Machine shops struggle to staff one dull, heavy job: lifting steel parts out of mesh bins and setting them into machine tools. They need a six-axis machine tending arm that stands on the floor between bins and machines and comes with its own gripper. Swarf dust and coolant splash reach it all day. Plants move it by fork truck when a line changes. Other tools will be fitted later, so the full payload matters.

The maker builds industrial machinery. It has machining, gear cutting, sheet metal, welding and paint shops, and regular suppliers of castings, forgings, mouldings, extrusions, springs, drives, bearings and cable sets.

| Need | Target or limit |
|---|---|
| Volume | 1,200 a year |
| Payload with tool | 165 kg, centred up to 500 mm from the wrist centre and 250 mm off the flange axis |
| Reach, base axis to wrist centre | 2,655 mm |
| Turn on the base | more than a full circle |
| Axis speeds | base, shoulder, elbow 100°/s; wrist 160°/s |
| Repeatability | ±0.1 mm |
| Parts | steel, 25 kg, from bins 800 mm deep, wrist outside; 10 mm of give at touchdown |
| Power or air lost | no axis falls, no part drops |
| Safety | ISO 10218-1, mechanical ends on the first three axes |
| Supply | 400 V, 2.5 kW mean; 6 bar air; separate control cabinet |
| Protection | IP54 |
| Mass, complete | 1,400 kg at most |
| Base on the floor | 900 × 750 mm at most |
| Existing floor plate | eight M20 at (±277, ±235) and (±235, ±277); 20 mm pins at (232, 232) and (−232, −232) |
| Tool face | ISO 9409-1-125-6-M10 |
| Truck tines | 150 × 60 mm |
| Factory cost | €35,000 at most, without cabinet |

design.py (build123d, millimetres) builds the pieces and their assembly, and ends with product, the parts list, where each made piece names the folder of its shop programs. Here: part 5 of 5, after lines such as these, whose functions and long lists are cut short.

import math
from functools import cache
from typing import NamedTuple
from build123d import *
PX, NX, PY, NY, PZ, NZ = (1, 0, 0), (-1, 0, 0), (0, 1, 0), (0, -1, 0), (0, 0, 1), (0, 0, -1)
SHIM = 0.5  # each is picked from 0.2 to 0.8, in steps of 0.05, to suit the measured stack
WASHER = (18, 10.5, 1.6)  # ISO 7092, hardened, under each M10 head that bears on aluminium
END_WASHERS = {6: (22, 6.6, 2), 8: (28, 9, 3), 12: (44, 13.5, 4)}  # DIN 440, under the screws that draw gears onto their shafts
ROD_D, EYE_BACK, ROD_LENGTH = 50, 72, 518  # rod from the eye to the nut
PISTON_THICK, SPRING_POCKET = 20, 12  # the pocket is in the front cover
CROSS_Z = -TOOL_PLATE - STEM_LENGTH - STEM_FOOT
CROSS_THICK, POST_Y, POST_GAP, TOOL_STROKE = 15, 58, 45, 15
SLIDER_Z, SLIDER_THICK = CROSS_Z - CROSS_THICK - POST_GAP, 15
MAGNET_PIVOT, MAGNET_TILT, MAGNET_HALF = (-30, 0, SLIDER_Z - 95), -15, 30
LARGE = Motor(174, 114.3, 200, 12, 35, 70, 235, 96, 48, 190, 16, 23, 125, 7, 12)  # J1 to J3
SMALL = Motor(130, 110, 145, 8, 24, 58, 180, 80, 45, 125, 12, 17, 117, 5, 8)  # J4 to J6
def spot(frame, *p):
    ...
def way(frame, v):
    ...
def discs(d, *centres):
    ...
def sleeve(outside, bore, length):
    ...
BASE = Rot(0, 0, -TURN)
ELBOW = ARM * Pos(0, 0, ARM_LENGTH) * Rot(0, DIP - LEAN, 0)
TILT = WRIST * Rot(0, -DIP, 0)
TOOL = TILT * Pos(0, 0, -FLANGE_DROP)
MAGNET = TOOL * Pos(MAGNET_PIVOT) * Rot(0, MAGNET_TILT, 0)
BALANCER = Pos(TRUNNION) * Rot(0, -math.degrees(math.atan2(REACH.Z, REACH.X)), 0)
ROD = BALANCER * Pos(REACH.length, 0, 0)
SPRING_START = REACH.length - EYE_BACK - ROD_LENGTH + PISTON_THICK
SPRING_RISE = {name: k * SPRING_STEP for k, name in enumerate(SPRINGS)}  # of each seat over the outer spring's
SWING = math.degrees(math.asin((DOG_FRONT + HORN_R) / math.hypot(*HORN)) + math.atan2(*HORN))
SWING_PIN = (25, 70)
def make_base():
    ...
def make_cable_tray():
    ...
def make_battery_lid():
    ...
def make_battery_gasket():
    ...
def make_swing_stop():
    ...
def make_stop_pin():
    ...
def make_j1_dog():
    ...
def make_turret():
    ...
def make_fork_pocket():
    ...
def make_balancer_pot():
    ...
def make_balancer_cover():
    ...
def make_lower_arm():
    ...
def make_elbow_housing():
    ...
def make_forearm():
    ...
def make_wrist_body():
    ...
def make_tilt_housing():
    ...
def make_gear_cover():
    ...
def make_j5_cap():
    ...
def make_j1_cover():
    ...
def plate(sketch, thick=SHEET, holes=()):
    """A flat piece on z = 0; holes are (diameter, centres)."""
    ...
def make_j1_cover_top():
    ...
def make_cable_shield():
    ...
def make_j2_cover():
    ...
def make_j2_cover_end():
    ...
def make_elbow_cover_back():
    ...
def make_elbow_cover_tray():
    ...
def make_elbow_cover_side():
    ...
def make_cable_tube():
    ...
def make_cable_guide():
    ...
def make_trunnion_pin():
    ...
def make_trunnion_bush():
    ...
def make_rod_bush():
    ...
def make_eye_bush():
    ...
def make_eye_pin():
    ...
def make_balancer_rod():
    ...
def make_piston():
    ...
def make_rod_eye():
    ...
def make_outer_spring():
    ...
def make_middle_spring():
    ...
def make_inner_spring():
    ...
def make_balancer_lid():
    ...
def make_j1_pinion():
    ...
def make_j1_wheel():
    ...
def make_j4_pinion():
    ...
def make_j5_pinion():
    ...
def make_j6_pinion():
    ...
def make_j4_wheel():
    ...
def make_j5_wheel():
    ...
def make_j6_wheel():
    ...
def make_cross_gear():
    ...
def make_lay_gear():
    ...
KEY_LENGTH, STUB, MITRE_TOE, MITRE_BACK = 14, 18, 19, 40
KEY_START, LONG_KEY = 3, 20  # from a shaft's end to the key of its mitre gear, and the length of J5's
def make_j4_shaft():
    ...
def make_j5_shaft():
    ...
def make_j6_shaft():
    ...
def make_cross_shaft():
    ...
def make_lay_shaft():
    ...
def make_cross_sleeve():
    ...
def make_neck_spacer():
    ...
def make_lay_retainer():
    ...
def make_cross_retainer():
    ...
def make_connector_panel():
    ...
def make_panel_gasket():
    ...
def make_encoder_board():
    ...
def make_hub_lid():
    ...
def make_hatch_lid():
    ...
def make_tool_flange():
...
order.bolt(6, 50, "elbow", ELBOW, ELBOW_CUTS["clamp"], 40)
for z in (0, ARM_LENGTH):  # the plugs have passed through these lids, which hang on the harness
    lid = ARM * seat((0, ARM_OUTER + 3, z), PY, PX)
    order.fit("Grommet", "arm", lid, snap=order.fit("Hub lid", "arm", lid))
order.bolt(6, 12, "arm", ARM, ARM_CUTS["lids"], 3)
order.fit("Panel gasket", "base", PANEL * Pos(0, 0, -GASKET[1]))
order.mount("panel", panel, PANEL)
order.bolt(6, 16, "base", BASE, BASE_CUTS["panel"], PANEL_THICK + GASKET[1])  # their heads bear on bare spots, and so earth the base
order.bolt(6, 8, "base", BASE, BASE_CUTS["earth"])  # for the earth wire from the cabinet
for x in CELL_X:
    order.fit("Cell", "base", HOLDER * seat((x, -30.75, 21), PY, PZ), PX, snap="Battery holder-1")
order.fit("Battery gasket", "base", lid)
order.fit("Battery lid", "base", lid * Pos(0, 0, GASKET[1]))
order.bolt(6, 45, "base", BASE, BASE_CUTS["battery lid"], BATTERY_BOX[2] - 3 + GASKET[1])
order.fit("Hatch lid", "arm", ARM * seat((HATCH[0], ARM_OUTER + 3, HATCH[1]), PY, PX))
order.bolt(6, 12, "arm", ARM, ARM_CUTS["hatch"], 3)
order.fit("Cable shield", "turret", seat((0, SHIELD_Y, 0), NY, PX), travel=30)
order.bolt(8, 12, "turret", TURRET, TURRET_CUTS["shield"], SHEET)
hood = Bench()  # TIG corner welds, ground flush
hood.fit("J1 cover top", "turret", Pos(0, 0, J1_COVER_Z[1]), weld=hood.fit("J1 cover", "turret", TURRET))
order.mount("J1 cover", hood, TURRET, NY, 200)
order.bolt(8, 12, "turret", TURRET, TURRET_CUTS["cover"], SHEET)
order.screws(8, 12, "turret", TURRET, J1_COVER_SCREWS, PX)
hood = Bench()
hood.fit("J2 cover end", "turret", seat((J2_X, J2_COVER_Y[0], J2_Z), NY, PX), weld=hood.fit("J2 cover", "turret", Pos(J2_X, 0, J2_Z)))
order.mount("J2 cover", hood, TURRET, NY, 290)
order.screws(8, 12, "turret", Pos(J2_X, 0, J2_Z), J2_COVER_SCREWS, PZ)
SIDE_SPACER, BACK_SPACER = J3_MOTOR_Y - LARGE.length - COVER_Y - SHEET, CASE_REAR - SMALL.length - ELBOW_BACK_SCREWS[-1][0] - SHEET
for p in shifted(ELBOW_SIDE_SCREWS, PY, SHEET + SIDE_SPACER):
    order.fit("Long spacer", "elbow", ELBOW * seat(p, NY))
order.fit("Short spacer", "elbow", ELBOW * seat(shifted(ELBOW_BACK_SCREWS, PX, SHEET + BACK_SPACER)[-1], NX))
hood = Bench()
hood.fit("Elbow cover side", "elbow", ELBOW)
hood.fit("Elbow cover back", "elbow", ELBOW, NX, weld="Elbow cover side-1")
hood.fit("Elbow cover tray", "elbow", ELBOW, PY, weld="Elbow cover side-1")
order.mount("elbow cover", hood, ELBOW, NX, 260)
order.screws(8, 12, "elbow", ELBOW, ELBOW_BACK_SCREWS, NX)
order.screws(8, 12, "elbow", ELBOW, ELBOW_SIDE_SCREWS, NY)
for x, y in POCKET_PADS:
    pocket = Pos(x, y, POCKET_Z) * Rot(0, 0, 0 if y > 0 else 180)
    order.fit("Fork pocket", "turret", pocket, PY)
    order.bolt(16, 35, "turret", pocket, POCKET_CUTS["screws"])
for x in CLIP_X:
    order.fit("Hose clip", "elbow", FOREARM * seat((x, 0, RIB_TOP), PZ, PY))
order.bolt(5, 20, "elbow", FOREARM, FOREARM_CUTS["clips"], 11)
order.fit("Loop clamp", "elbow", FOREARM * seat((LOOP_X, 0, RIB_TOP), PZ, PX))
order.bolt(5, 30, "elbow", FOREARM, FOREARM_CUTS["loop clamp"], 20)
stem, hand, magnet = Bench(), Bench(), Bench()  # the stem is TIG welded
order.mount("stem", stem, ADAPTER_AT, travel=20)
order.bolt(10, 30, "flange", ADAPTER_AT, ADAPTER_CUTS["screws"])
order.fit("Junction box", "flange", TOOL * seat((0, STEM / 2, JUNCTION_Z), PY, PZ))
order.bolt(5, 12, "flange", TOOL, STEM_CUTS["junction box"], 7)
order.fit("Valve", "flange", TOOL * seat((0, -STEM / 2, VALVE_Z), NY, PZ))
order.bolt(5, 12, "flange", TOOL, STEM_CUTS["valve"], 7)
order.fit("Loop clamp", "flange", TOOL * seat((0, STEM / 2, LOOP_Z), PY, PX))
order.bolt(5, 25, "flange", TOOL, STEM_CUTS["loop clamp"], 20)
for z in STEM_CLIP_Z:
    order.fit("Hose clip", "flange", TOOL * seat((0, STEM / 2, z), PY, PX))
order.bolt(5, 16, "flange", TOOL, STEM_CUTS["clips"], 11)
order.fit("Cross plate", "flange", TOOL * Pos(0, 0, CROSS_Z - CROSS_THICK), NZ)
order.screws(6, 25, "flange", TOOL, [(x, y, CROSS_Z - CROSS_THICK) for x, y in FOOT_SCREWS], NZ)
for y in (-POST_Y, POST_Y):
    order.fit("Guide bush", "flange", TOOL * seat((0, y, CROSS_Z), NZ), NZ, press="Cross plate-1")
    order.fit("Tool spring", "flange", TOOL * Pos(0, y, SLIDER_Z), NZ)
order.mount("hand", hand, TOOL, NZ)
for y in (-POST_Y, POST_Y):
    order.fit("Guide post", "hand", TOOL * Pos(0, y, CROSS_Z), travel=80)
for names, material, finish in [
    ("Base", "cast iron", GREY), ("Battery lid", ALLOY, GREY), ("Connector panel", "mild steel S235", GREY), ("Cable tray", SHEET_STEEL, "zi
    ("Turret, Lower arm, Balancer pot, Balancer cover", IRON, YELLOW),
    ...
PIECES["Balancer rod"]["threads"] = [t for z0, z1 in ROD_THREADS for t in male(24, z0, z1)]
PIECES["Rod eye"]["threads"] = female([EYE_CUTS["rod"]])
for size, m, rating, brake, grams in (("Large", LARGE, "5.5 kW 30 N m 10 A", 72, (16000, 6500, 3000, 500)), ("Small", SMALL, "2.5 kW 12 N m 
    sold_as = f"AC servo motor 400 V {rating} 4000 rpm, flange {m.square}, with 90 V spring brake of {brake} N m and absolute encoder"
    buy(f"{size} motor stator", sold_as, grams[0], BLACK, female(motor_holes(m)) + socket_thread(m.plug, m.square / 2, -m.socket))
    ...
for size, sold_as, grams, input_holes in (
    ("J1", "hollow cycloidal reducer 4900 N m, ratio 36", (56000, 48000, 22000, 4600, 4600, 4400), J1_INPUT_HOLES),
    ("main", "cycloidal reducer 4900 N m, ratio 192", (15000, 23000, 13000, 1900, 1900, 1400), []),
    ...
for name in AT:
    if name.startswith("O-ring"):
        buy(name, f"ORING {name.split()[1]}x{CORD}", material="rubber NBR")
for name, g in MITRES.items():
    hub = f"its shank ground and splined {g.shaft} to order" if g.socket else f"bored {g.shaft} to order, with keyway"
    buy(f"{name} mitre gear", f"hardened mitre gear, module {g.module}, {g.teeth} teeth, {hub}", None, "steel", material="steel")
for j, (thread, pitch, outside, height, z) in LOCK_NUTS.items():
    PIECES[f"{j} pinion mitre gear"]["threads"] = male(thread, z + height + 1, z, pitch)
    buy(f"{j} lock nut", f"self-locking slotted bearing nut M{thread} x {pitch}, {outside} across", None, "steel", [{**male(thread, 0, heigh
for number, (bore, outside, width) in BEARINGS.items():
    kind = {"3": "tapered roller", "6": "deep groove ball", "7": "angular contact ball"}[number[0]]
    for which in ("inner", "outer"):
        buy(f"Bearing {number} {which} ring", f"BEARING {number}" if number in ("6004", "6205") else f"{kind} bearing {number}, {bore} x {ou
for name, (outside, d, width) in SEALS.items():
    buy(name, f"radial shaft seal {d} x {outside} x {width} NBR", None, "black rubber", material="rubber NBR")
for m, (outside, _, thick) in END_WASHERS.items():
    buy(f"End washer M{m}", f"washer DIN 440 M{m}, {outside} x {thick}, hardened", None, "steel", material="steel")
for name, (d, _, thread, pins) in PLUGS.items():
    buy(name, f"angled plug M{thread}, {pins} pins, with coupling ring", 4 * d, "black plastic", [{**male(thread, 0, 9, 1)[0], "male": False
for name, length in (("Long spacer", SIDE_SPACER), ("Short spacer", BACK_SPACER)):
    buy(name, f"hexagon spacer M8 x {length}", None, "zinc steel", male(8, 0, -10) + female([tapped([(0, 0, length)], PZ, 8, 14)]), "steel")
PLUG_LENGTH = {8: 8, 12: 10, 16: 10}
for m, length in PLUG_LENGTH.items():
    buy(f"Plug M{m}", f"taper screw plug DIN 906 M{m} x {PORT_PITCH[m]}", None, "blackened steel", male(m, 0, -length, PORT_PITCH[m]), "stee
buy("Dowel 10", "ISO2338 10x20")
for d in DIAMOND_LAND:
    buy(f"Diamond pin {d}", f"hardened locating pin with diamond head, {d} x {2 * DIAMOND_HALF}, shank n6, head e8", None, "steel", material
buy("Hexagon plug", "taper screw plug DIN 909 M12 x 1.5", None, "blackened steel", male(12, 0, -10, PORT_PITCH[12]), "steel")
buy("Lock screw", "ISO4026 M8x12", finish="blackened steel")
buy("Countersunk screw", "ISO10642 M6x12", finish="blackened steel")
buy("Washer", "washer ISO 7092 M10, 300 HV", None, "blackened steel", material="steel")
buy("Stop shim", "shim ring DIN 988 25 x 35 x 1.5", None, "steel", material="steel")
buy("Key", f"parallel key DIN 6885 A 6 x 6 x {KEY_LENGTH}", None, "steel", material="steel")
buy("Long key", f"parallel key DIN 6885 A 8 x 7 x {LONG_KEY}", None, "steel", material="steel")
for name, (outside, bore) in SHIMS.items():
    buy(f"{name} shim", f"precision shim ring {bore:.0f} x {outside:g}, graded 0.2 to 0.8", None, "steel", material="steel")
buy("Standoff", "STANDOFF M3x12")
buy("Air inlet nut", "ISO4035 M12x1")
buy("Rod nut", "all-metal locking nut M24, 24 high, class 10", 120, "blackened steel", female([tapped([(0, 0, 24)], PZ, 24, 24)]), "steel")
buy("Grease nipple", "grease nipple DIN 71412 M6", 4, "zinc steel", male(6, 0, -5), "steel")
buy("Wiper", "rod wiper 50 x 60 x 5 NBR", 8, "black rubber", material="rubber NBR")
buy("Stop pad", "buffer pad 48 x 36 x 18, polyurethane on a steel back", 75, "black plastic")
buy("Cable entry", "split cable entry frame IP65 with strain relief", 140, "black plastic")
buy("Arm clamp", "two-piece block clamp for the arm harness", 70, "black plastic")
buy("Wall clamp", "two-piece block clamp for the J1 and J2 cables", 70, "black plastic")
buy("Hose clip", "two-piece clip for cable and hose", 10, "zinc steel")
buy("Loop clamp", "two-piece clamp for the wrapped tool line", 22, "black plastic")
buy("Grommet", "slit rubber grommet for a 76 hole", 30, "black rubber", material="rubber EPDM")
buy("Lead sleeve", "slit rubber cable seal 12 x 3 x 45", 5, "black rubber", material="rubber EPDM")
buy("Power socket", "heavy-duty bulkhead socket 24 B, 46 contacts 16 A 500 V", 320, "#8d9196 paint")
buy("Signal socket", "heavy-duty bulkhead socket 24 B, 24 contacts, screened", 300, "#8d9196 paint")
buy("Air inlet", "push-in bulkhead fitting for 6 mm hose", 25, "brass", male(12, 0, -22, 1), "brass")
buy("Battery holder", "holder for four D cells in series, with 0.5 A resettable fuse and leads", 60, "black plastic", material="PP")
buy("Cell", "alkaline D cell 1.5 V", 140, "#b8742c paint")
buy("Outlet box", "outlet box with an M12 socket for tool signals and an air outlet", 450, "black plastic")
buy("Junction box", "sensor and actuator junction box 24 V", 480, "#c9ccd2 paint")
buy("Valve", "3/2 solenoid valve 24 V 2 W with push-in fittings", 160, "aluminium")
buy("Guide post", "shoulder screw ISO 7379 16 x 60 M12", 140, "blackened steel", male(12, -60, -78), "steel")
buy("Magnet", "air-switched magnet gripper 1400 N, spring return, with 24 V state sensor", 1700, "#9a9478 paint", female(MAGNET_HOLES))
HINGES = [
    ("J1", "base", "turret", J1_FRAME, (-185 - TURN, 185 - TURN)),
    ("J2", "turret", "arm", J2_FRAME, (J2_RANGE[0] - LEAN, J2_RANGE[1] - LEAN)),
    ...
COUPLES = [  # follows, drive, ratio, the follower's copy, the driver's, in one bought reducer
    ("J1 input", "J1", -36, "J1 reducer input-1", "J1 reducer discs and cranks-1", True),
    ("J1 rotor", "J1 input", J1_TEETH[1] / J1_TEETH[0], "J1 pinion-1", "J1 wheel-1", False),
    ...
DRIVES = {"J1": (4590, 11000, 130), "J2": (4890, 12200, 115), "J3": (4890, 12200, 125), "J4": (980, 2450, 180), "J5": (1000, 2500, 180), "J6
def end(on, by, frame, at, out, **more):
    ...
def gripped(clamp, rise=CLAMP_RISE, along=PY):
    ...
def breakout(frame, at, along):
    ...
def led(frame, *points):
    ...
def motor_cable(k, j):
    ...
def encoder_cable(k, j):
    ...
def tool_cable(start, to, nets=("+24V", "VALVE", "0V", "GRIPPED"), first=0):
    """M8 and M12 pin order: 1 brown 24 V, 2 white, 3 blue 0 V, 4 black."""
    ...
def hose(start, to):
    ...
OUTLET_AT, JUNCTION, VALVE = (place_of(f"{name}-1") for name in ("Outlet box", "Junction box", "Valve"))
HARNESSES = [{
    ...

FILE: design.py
    "cables": [*(cable(k, j) for cable in (motor_cable, encoder_cable) for k, j in enumerate(DRIVES)), tool_cable("signal", "tool signals", first=20), hose("air in", "tool air")],
}, {
    "name": "Battery", "after": "Battery holder-1",
    "ends": {"cells": end("Battery holder-1", "lead", HOLDER, (-73, 22, 8), NX), "board": {"board": "Encoder board-1", "ref": "J2"}},
    "holds": {"entry": {"by": "Cable entry-1", **breakout(place_of("Cable entry-1"), (*ENTRY_LEAD, ENTRY_THICK / 2), PZ)}},
    "runs": [["cells", 365, *led(HOLDER, (-80, 22, -5), (-80, 22, -55)), *led(BASE, (-150, -165, 95)), "entry", 190, "board"]],
    "wires": [["BAT+", "cells.1", "board.1", "AWG24 red", 0.01], ["GND", "cells.2", "board.2", "AWG24 black", 0.01]],
}, {
    "name": "Tool line",
    "ends": {"outlet": end("Outlet box-1", "M12 4", OUTLET_AT, (44, -13, -98), NZ), "air out": end("Outlet box-1", "fitting", OUTLET_AT, (64, -13, -98), NZ),
             "box": end("Junction box-1", "lead", JUNCTION, (87.5, -3, 20), PX), "valve in": end("Valve-1", "fitting", VALVE, (-10, -16, 12), NY)},
    "holds": {"pair": breakout(ELBOW, (345, -131, -108), PX), "rear": gripped("Hose clip-1", CLIP_RISE), "middle": gripped("Hose clip-2", CLIP_RISE),
              "forearm": gripped("Loop clamp-1", LOOP_RISE), "stem": gripped("Loop clamp-2", LOOP_RISE)},
    "runs": [["outlet", 81, "pair"], ["air out", 115, "pair"],
             ["pair", 860, *led(ELBOW, (420, -131, -98), (496, -130, -88), (527, -125, -59), (471, -110, -28), (385, -60, 0), (360, 60, 100), (355, 108, 225), (375, 70, 318), (420, 15, 328)), "rear"],
             ["rear", 153, "middle", 225, *led(FOREARM, (700, -22, 104), (770, -42, 106)), "forearm"],
             {"via": ["forearm", 1480, *led(FOREARM, (805, 70, 85), (822, 102, 20)), *led(TILT, (-463, 100, -67), (-469, 90, -227), (-451, 90, -388), (-394, 90, -497), (-311, 90, -527),
                                                                                    (-212, 80, -491), (-136, 70, -386), (-80, 55, -300), (-20, 42, -295)), "stem"], "cover": "spiral"},
             ["stem", 68, "box"], ["stem", 190, *led(TOOL, (28, 36, -188), (64, 5, -195), (58, -32, -192)), "valve in"]],
    "cables": [tool_cable("outlet", "box"), hose("air out", "valve in")],
}, {
    "name": "Hand",
    "ends": {"box": end("Junction box-1", "M12 4", JUNCTION, (-87.5, 0, 24), NX), "valve out": end("Valve-1", "fitting", VALVE, (-46, 0, 13), NX),
             "sensor": end("Magnet-1", "lead", MAGNET, (-25, 10, 36), NX), "magnet": end("Magnet-1", "fitting", MAGNET, (-34, 0, 52), NX)},
    "holds": {"upper": gripped("Hose clip-3", CLIP_RISE), "middle": gripped("Hose clip-4", CLIP_RISE), "lower": gripped("Hose clip-5", CLIP_RISE)},
    "runs": [["box", 95, "upper"], ["valve out", 330, *led(TOOL, (18, -36, -310), (34, 0, -390), (22, 32, -460)), "upper"], ["upper", 189, "middle", 189, "lower"],
             *[["lower", 315, *led(TOOL, (-40, 36, -945), (-105, 20, -990), (-128, 8, -1050)), to] for to in ("sensor", "magnet")]],
    "cables": [tool_cable("box", "sensor", ("+24V", "0V", "GRIPPED")), hose("valve out", "magnet")],
}, {
    "name": "Valve lead",
    "ends": {"coil": end("Valve-1", "lead", VALVE, (-28, -16, 12), NY), "box": end("Junction box-1", "M8 4", JUNCTION, (60, 24, 30), PY, exit=NY)},
    "runs": [["coil", 120, *led(TOOL, (45, -10, -225)), "box"]],
    "cables": [tool_cable("coil", "box", ("VALVE", "0V"))],
}]


def copies(name, piece):
    return [place * piece for place in AT[name]]


if __name__ == "__main__":
    assembly = Compound(children=[
        *copies("Base", make_base()),  # Base
        *copies("Cable tube", make_cable_tube()),  # Cable tube
        *copies("Swing stop", make_swing_stop()),  # Swing stop
        *copies("J1 dog", make_j1_dog()),  # J1 dog
        *copies("Cable tray", make_cable_tray()),  # Cable tray
        *copies("Cable guide", make_cable_guide()),  # Cable guide
        *copies("J1 wheel", make_j1_wheel()),  # J1 wheel
        *copies("Turret", make_turret()),  # Turret
        *copies("J1 pinion", make_j1_pinion()),  # J1 pinion
        *copies("Lower arm", make_lower_arm()),  # Lower arm
        *copies("Balancer pot", make_balancer_pot()),  # Balancer pot
        *copies("Trunnion bush", make_trunnion_bush()),  # Trunnion bush
        *copies("Balancer rod", make_balancer_rod()),  # Balancer rod
        *copies("Piston", make_piston()),  # Piston
        *copies("Outer spring", make_outer_spring()),  # Outer spring
        *copies("Middle spring", make_middle_spring()),  # Middle spring
        *copies("Inner spring", make_inner_spring()),  # Inner spring
        *copies("Balancer cover", make_balancer_cover()),  # Balancer cover
        *copies("Rod bush", make_rod_bush()),  # Rod bush
        *copies("Rod eye", make_rod_eye()),  # Rod eye
        *copies("Eye bush", make_eye_bush()),  # Eye bush
        *copies("Balancer lid", make_balancer_lid()),  # Balancer lid
        *copies("Trunnion pin", make_trunnion_pin()),  # Trunnion pin
        *copies("Eye pin", make_eye_pin()),  # Eye pin
        *copies("Elbow housing", make_elbow_housing()),  # Elbow housing
        *copies("Forearm", make_forearm()),  # Forearm
        *copies("J4 shaft", make_j4_shaft()),  # J4 shaft
        *copies("Neck spacer", make_neck_spacer()),  # Neck spacer
        *copies("J5 shaft", make_j5_shaft()),  # J5 shaft
        *copies("J6 shaft", make_j6_shaft()),  # J6 shaft
        *copies("J4 wheel", make_j4_wheel()),  # J4 wheel
        *copies("J5 wheel", make_j5_wheel()),  # J5 wheel
        *copies("J6 wheel", make_j6_wheel()),  # J6 wheel
        *copies("Cross shaft", make_cross_shaft()),  # Cross shaft
        *copies("Cross sleeve", make_cross_sleeve()),  # Cross sleeve
        *copies("Lay shaft", make_lay_shaft()),  # Lay shaft
        *copies("Wrist body", make_wrist_body()),  # Wrist body
        *copies("Tilt housing", make_tilt_housing()),  # Tilt housing
        *copies("Cross retainer", make_cross_retainer()),  # Cross retainer
        *copies("Lay retainer", make_lay_retainer()),  # Lay retainer
        *copies("Cross gear", make_cross_gear()),  # Cross gear
        *copies("Lay gear", make_lay_gear()),  # Lay gear
        *copies("Gear cover", make_gear_cover()),  # Gear cover
        *copies("J5 cap", make_j5_cap()),  # J5 cap
        *copies("Tool flange", make_tool_flange()),  # Tool flange
        *copies("J4 pinion", make_j4_pinion()),  # J4 pinion
        *copies("J5 pinion", make_j5_pinion()),  # J5 pinion
        *copies("J6 pinion", make_j6_pinion()),  # J6 pinion
        *copies("Connector panel", make_connector_panel()),  # Connector panel
        *copies("Panel gasket", make_panel_gasket()),  # Panel gasket
        *copies("Battery gasket", make_battery_gasket()),  # Battery gasket
        *copies("Encoder board", make_encoder_board()),  # Encoder board
        *copies("Hub lid", make_hub_lid()),  # Hub lid
        *copies("Battery lid", make_battery_lid()),  # Battery lid
        *copies("Hatch lid", make_hatch_lid()),  # Hatch lid
        *copies("Cable shield", make_cable_shield()),  # Cable shield
        *copies("J1 cover", make_j1_cover()),  # J1 cover
        *copies("J1 cover top", make_j1_cover_top()),  # J1 cover top
        *copies("J2 cover", make_j2_cover()),  # J2 cover
        *copies("J2 cover end", make_j2_cover_end()),  # J2 cover end
        *copies("Elbow cover side", make_elbow_cover_side()),  # Elbow cover side
        *copies("Elbow cover back", make_elbow_cover_back()),  # Elbow cover back
        *copies("Elbow cover tray", make_elbow_cover_tray()),  # Elbow cover tray
        *copies("Fork pocket", make_fork_pocket()),  # Fork pocket
        *copies("Tool adapter", make_tool_adapter()),  # Tool adapter
        *copies("Stem", make_stem()),  # Stem
        *copies("Gusset", make_gusset()),  # Gusset
        *copies("Stem foot", make_stem_foot()),  # Stem foot
        *copies("Cross plate", make_cross_plate()),  # Cross plate
        *copies("Guide bush", make_guide_bush()),  # Guide bush
        *copies("Tool spring", make_tool_spring()),  # Tool spring
        *copies("Slider plate", make_slider_plate()),  # Slider plate
        *copies("Cheek", make_cheek()),  # Cheek
        *copies("Pole shoe", make_pole_shoe()),  # Pole shoe
        *copies("O-ring 103", make_o_ring(103)),  # O-ring 103
        *copies("O-ring 367", make_o_ring(367)),  # O-ring 367
        *copies("J1 reducer case", make_case(REDUCERS["J1"])),  # J1 reducer case
        *copies("J1 reducer carrier", make_carrier(REDUCERS["J1"])),  # J1 reducer carrier
        *copies("J1 reducer discs and cranks", make_cycloid_set(REDUCERS["J1"])),  # J1 reducer discs and cranks
        *copies("J1 reducer rear bearing", make_main_bearing(REDUCERS["J1"], 0)),  # J1 reducer rear bearing
        *copies("J1 reducer front bearing", make_main_bearing(REDUCERS["J1"], 1)),  # J1 reducer front bearing
        *copies("O-ring 435", make_o_ring(435)),  # O-ring 435
        *copies("J1 reducer input", make_j1_input()),  # J1 reducer input
        *copies("Bearing 6824 inner ring", make_ring("6824", "inner")),  # Bearing 6824 inner ring
        *copies("Bearing 6824 outer ring", make_ring("6824", "outer")),  # Bearing 6824 outer ring
        *copies("Arm clamp", make_clamp(ARM_BUNDLE_D)),  # Arm clamp
        *copies("Wall clamp", make_clamp(TURRET_BUNDLE_D)),  # Wall clamp
        *copies("Cable entry", make_cable_entry()),  # Cable entry
        *copies("Lead sleeve", sleeve(12, BATTERY_LEAD_D, 45)),  # Lead sleeve
        *copies("O-ring 125", make_o_ring(125)),  # O-ring 125
        *copies("Large motor stator", make_stator(LARGE)),  # Large motor stator
        *copies("Large motor rotor", make_rotor(LARGE)),  # Large motor rotor
        *copies("Large motor brake", make_brake(LARGE)),  # Large motor brake

        *copies("Large motor encoder", make_encoder(LARGE)),  # Large motor encoder
        *copies("Large motor ball cage", make_ball_cage(LARGE.shaft, 13)),  # Large motor ball cage
        *copies("Stop pad", make_stop_pad()),  # Stop pad
        *copies("Main reducer case", make_case(REDUCERS["main"])),  # Main reducer case
        *copies("Main reducer carrier", make_carrier(REDUCERS["main"])),  # Main reducer carrier
        *copies("Main reducer discs and cranks", make_cycloid_set(REDUCERS["main"])),  # Main reducer discs and cranks
        *copies("Main reducer rear bearing", make_main_bearing(REDUCERS["main"], 0)),  # Main reducer rear bearing
        *copies("Main reducer front bearing", make_main_bearing(REDUCERS["main"], 1)),  # Main reducer front bearing
        *copies("O-ring 279", make_o_ring(279)),  # O-ring 279
        *copies("O-ring 169", make_o_ring(169)),  # O-ring 169
        *copies("Main reducer input", make_main_input()),  # Main reducer input
        *copies("Rod nut", make_nut(24, 36, 24)),  # Rod nut
        *copies("Grease nipple", make_nipple()),  # Grease nipple
        *copies("O-ring 207", make_o_ring(207)),  # O-ring 207
        *copies("O-ring 117", make_o_ring(117)),  # O-ring 117
        *copies("Outlet box", make_outlet_box()),  # Outlet box
        *copies("J4 reducer input", make_j4_input()),  # J4 reducer input
        *copies("J4 reducer input bearing", make_input_bearing(REDUCERS["J4"])),  # J4 reducer input bearing
        *copies("J4 reducer case", make_case(REDUCERS["J4"])),  # J4 reducer case
        *copies("J4 reducer carrier", make_carrier(REDUCERS["J4"])),  # J4 reducer carrier
        *copies("J4 reducer discs and cranks", make_cycloid_set(REDUCERS["J4"])),  # J4 reducer discs and cranks
        *copies("J4 reducer rear bearing", make_main_bearing(REDUCERS["J4"], 0)),  # J4 reducer rear bearing
        *copies("J4 reducer front bearing", make_main_bearing(REDUCERS["J4"], 1)),  # J4 reducer front bearing
        *copies("O-ring 195", make_o_ring(195)),  # O-ring 195
        *copies("J5 pinion mitre gear", make_mitre(MITRES["J5 pinion"])),  # J5 pinion mitre gear
        *copies("J6 pinion mitre gear", make_mitre(MITRES["J6 pinion"])),  # J6 pinion mitre gear
        *copies("J5 lock nut", make_lock_nut(*LOCK_NUTS["J5"])),  # J5 lock nut
        *copies("J6 lock nut", make_lock_nut(*LOCK_NUTS["J6"])),  # J6 lock nut
        *copies("Bearing 6914 inner ring", make_ring("6914", "inner")),  # Bearing 6914 inner ring
        *copies("Bearing 6914 outer ring", make_ring("6914", "outer")),  # Bearing 6914 outer ring
        *copies("Bearing 6911 inner ring", make_ring("6911", "inner")),  # Bearing 6911 inner ring
        *copies("Bearing 6911 outer ring", make_ring("6911", "outer")),  # Bearing 6911 outer ring
        *copies("Bearing 6205 inner ring", make_ring("6205", "inner")),  # Bearing 6205 inner ring
        *copies("Bearing 6205 outer ring", make_ring("6205", "outer")),  # Bearing 6205 outer ring
        *copies("Bearing 7011 inner ring", make_ring("7011", "inner")),  # Bearing 7011 inner ring
        *copies("Bearing 7011 outer ring", make_ring("7011", "outer")),  # Bearing 7011 outer ring
        *copies("Bearing 32905 inner ring", make_ring("32905", "inner")),  # Bearing 32905 inner ring
        *copies("Bearing 32905 outer ring", make_ring("32905", "outer")),  # Bearing 32905 outer ring
        *copies("Bearing 7805 inner ring", make_ring("7805", "inner")),  # Bearing 7805 inner ring
        *copies("Bearing 7805 outer ring", make_ring("7805", "outer")),  # Bearing 7805 outer ring
        *copies("Tube seal", make_seal(*SEALS["Tube seal"])),  # Tube seal
        *copies("Bell seal", make_seal(*SEALS["Bell seal"])),  # Bell seal
        *copies("J4 wheel seal", make_seal(*SEALS["J4 wheel seal"])),  # J4 wheel seal
        *copies("J5 wheel seal", make_seal(*SEALS["J5 wheel seal"])),  # J5 wheel seal
        *copies("Tilt seal", make_seal(*SEALS["Tilt seal"])),  # Tilt seal
        *copies("J5 shaft seal", make_seal(*SEALS["J5 shaft seal"])),  # J5 shaft seal
        *copies("J6 shaft seal", make_seal(*SEALS["J6 shaft seal"])),  # J6 shaft seal
        *copies("Wiper", sleeve(60, ROD_D, 5)),  # Wiper
        *copies("Key", make_key(STUB, KEY_LENGTH)),  # Key
        *copies("Long key", make_key(24, LONG_KEY)),  # Long key
        *copies("J5 pinion shim", sleeve(*SHIMS["J5 pinion"], SHIM)),  # J5 pinion shim
        *copies("J6 pinion shim", sleeve(*SHIMS["J6 pinion"], SHIM)),  # J6 pinion shim
        *copies("J5 wheel shim", sleeve(*SHIMS["J5 wheel"], SHIM)),  # J5 wheel shim
        *copies("J6 shim", sleeve(*SHIMS["J6"], SHIM)),  # J6 shim
        *copies("Neck shim", sleeve(*SHIMS["Neck"], SHIM)),  # Neck shim
        *copies("J6 mitre gear", make_mitre(MITRES["J6"])),  # J6 mitre gear
        *copies("Bearing 6305 inner ring", make_ring("6305", "inner")),  # Bearing 6305 inner ring
        *copies("Bearing 6305 outer ring", make_ring("6305", "outer")),  # Bearing 6305 outer ring
        *copies("O-ring 137", make_o_ring(137)),  # O-ring 137
        *copies("Bearing 6004 inner ring", make_ring("6004", "inner")),  # Bearing 6004 inner ring
        *copies("Bearing 6004 outer ring", make_ring("6004", "outer")),  # Bearing 6004 outer ring
        *copies("J5 reducer case", make_case(REDUCERS["J5"])),  # J5 reducer case
        *copies("J5 reducer carrier", make_carrier(REDUCERS["J5"])),  # J5 reducer carrier
        *copies("J5 reducer discs and cranks", make_cycloid_set(REDUCERS["J5"])),  # J5 reducer discs and cranks
        *copies("J5 reducer rear bearing", make_main_bearing(REDUCERS["J5"], 0)),  # J5 reducer rear bearing
        *copies("J5 reducer front bearing", make_main_bearing(REDUCERS["J5"], 1)),  # J5 reducer front bearing
        *copies("J5 reducer input", make_j5_input()),  # J5 reducer input
        *copies("J5 reducer input bearing", make_input_bearing(REDUCERS["J5"])),  # J5 reducer input bearing
        *copies("O-ring 175", make_o_ring(175)),  # O-ring 175
        *copies("J5 wheel mitre gear", make_mitre(MITRES["J5 wheel"])),  # J5 wheel mitre gear
        *copies("J6 reducer case", make_case(REDUCERS["J6"])),  # J6 reducer case
        *copies("J6 reducer carrier", make_carrier(REDUCERS["J6"])),  # J6 reducer carrier
        *copies("J6 reducer discs and cranks", make_cycloid_set(REDUCERS["J6"])),  # J6 reducer discs and cranks
        *copies("J6 reducer rear bearing", make_main_bearing(REDUCERS["J6"], 0)),  # J6 reducer rear bearing
        *copies("J6 reducer front bearing", make_main_bearing(REDUCERS["J6"], 1)),  # J6 reducer front bearing
        *copies("J6 reducer input", make_j6_input()),  # J6 reducer input
        *copies("J6 reducer input bearing", make_input_bearing(REDUCERS["J6"])),  # J6 reducer input bearing
        *copies("O-ring 155", make_o_ring(155)),  # O-ring 155
        *copies("Small motor stator", make_stator(SMALL)),  # Small motor stator
        *copies("Small motor rotor", make_rotor(SMALL)),  # Small motor rotor
        *copies("Small motor brake", make_brake(SMALL)),  # Small motor brake
        *copies("Small motor encoder", make_encoder(SMALL)),  # Small motor encoder
        *copies("Small motor ball cage", make_ball_cage(SMALL.shaft, 13)),  # Small motor ball cage
        *copies("Standoff", sleeve(4.2, 3, 12)),  # Standoff
        *copies("Power socket", make_socket()),  # Power socket
        *copies("Signal socket", make_socket()),  # Signal socket
        *copies("Air inlet", make_air_inlet()),  # Air inlet
        *copies("Air inlet nut", make_nut(12, 18, 6)),  # Air inlet nut
        *copies("Battery holder", make_battery_holder()),  # Battery holder
        *copies("Cell", plate(discs(34.2), 61.5)),  # Cell
        *copies("Grommet", make_grommet()),  # Grommet
        *copies("Large power plug", make_plug(*PLUGS["Large power plug"])),  # Large power plug
        *copies("Encoder plug", make_plug(*PLUGS["Encoder plug"])),  # Encoder plug
        *copies("Small power plug", make_plug(*PLUGS["Small power plug"])),  # Small power plug
        *copies("Long spacer", make_spacer(SIDE_SPACER)),  # Long spacer
        *copies("Short spacer", make_spacer(BACK_SPACER)),  # Short spacer
        *copies("Hose clip", make_clip(TOOL_LINE_D)),  # Hose clip
        *copies("Loop clamp", make_loop_clamp()),  # Loop clamp
        *copies("Junction box", make_junction_box()),  # Junction box
        *copies("Valve", make_valve()),  # Valve
        *copies("Magnet", make_magnet()),  # Magnet
        *copies("Guide post", make_guide_post()),  # Guide post
        *copies("Stop pin", make_stop_pin()),  # Stop pin
        *copies("Stop shim", sleeve(35, SWING_PIN[0] + 0.1, 1.5)),  # Stop shim
        *copies("Diamond pin 8", make_diamond_pin(8)),  # Diamond pin 8
        *copies("Diamond pin 10", make_diamond_pin(10)),  # Diamond pin 10
        *copies("Dowel 10", plate(discs(10), 20)),  # Dowel 10
        *copies("Plug M8", make_set_screw(8, PLUG_LENGTH[8])),  # Plug M8
        *copies("Plug M12", make_set_screw(12, PLUG_LENGTH[12])),  # Plug M12
        *copies("Plug M16", make_set_screw(16, PLUG_LENGTH[16])),  # Plug M16
        *copies("Hexagon plug", make_hexagon_plug()),  # Hexagon plug
        *copies("Lock screw", make_set_screw(8, 12)),  # Lock screw
        *copies("Washer", sleeve(*WASHER)),  # Washer
        *copies("End washer M6", sleeve(*END_WASHERS[6])),  # End washer M6
        *copies("End washer M8", sleeve(*END_WASHERS[8])),  # End washer M8
        *copies("End washer M12", sleeve(*END_WASHERS[12])),  # End washer M12
        *copies("Countersunk screw", make_countersunk_screw()),  # Countersunk screw
        *copies("Screw M10x45", make_screw(10, 45)),  # Screw M10x45
        *copies("Screw M10x80", make_screw(10, 80)),  # Screw M10x80
        *copies("Screw M12x30", make_screw(12, 30)),  # Screw M12x30
        *copies("Screw M12x55", make_screw(12, 55)),  # Screw M12x55
        *copies("Screw M12x90", make_screw(12, 90)),  # Screw M12x90
        *copies("Screw M6x50", make_screw(6, 50)),  # Screw M6x50
        *copies("Screw M6x20", make_screw(6, 20)),  # Screw M6x20
        *copies("Screw M16x120", make_screw(16, 120)),  # Screw M16x120
        *copies("Screw M8x35", make_screw(8, 35)),  # Screw M8x35
        *copies("Screw M16x80", make_screw(16, 80)),  # Screw M16x80
        *copies("Screw M10x12", make_screw(10, 12)),  # Screw M10x12
        *copies("Screw M12x35", make_screw(12, 35)),  # Screw M12x35
        *copies("Screw M6x12", make_screw(6, 12)),  # Screw M6x12
        *copies("Screw M12x50", make_screw(12, 50)),  # Screw M12x50
        *copies("Screw M6x8", make_screw(6, 8)),  # Screw M6x8
        *copies("Screw M16x50", make_screw(16, 50)),  # Screw M16x50
        *copies("Screw M8x16", make_screw(8, 16)),  # Screw M8x16
        *copies("Screw M6x16", make_screw(6, 16)),  # Screw M6x16
        *copies("Screw M6x45", make_screw(6, 45)),  # Screw M6x45
        *copies("Screw M16x45", make_screw(16, 45)),  # Screw M16x45
        *copies("Screw M4x10", make_screw(4, 10)),  # Screw M4x10
        *copies("Screw M8x30", make_screw(8, 30)),  # Screw M8x30
        *copies("Screw M10x35", make_screw(10, 35)),  # Screw M10x35
        *copies("Screw M6x25", make_screw(6, 25)),  # Screw M6x25
        *copies("Screw M8x20", make_screw(8, 20)),  # Screw M8x20
        *copies("Screw M8x25", make_screw(8, 25)),  # Screw M8x25
        *copies("Screw M3x8", make_screw(3, 8)),  # Screw M3x8
        *copies("Screw M8x12", make_screw(8, 12)),  # Screw M8x12
        *copies("Screw M16x35", make_screw(16, 35)),  # Screw M16x35
        *copies("Screw M5x20", make_screw(5, 20)),  # Screw M5x20
        *copies("Screw M5x30", make_screw(5, 30)),  # Screw M5x30
        *copies("Screw M10x30", make_screw(10, 30)),  # Screw M10x30
        *copies("Screw M5x12", make_screw(5, 12)),  # Screw M5x12
        *copies("Screw M5x25", make_screw(5, 25)),  # Screw M5x25
        *copies("Screw M5x16", make_screw(5, 16)),  # Screw M5x16
        *copies("Screw M6x30", make_screw(6, 30)),  # Screw M6x30
    ])

    product = {
        "name": "Six-axis machine tending arm, 165 kg",
        "yearly": 1200,
        "pieces": PIECES,
        "bodies": BODIES,
        "joins": JOINS,
        "joints": [{"name": name, "type": "hinge", "on": on, "moves": moves, "at": spot(at, 0, 0, 0), "axis": way(at, PZ), **({"range": limits} if limits else {})}
                   for name, on, moves, at, limits in HINGES] + [
            # The rod has no stops of its own: the arm's pin takes it from -48 to 178.
            {"name": "rod", "type": "slide", "on": "balancer", "moves": "rod", "at": spot(POT_COVER, 0, 0, 0), "axis": way(BALANCER, PX), "range": [-50, 180]},
            {"name": "give", "type": "slide", "on": "flange", "moves": "hand", "at": spot(TOOL, 0, 0, CROSS_Z), "axis": PZ, "range": [0, TOOL_STROKE]}],
        "stops": [{"joint": "give", "at": 0, "between": ["Guide post-1", "Guide bush-1"]}, {"joint": "give", "at": TOOL_STROKE, "between": ["Slider plate-1", "Guide bush-1"]},
                  {"joint": "J1 stop", "at": 0, "between": ["Swing stop-1", "Stop pad-1"]}, {"joint": "J1 stop", "at": -2 * SWING, "between": ["Swing stop-1", "Stop pad-2"]}],
        "followers": [{"joint": "J1 stop", "between": ["Swing stop-1", "J1 dog-1"], "pushed": True}],
        "loops": [{"between": ["rod", "arm"], "at": spot(ROD, 0, 0, 0), "axis": PY}],
        "couples": [{"follows": follows, "drive": drive, "ratio": ratio, "between": [a, b], **({"unit": True} if unit else {})} for follows, drive, ratio, a, b, unit in COUPLES],
        "springs": [{"copy": f"{name} spring-1", "from": ["rod", spot(BALANCER, SPRING_START + rise, 0, 0)], "to": ["balancer", spot(POT_COVER, 0, 0, SPRING_POCKET - rise)]}
                    for name, rise in SPRING_RISE.items()] + [
            {"copy": f"Tool spring-{k}", "from": ["hand", spot(TOOL, 0, y, SLIDER_Z)], "to": ["flange", spot(TOOL, 0, y, SLIDER_Z + POST_GAP)]} for k, y in ((1, -POST_Y), (2, POST_Y))],
        # The J6 motor turns with J4 as well as with J5
        "drives": [{"joint": j, "by": MOTORS[j][:2], "rated": rated, "peak": peak, "speed": speed, "brake": True, **({"with": {"J5": "J4", "J6": "J5"}[j]} if j > "J4" else {})}
                   for j, (rated, peak, speed) in DRIVES.items()],
        "tools": [{"on": "Tool flange-1", "at": spot(TOOL, 0, 0, 0), "payload_kg": 165}],  # the tool counts toward the 165 kg
        "carries": [{"on": ["Pole shoe-1", "Pole shoe-2"], "newtons": 300}],
        "harnesses": HARNESSES,
        "order": order,
        "show": [{"move": {"J5": MAGNET_TILT}, "seconds": 0.8},
                 {"move": {"J2": -16, "J3": 6, "J5": -10 + MAGNET_TILT}, "seconds": 1},
                 {"move": {"J1": -70}, "seconds": 2.2},
                 {"move": {"J2": -6, "J3": 6, "J5": MAGNET_TILT}, "seconds": 0.8},
                 {"move": {"J2": -20, "J3": 10, "J4": 60, "J5": 110, "J6": 120}, "seconds": 1.2},
                 {"move": {"J1": 0, "J2": 0, "J3": 0, "J4": 0, "J5": 0, "J6": 0}, "seconds": 1.4}],
        "stands": False,
        "mounted": ["Base-1"],
        "spec": {"grams": 1140000, "volts": 400, "watts": 2500, "ip": 54, "mates": [["Tool flange-1", "PCD 125"]], "loads": [{"on": "Tool flange-1", "newtons": 1620}]},
    }
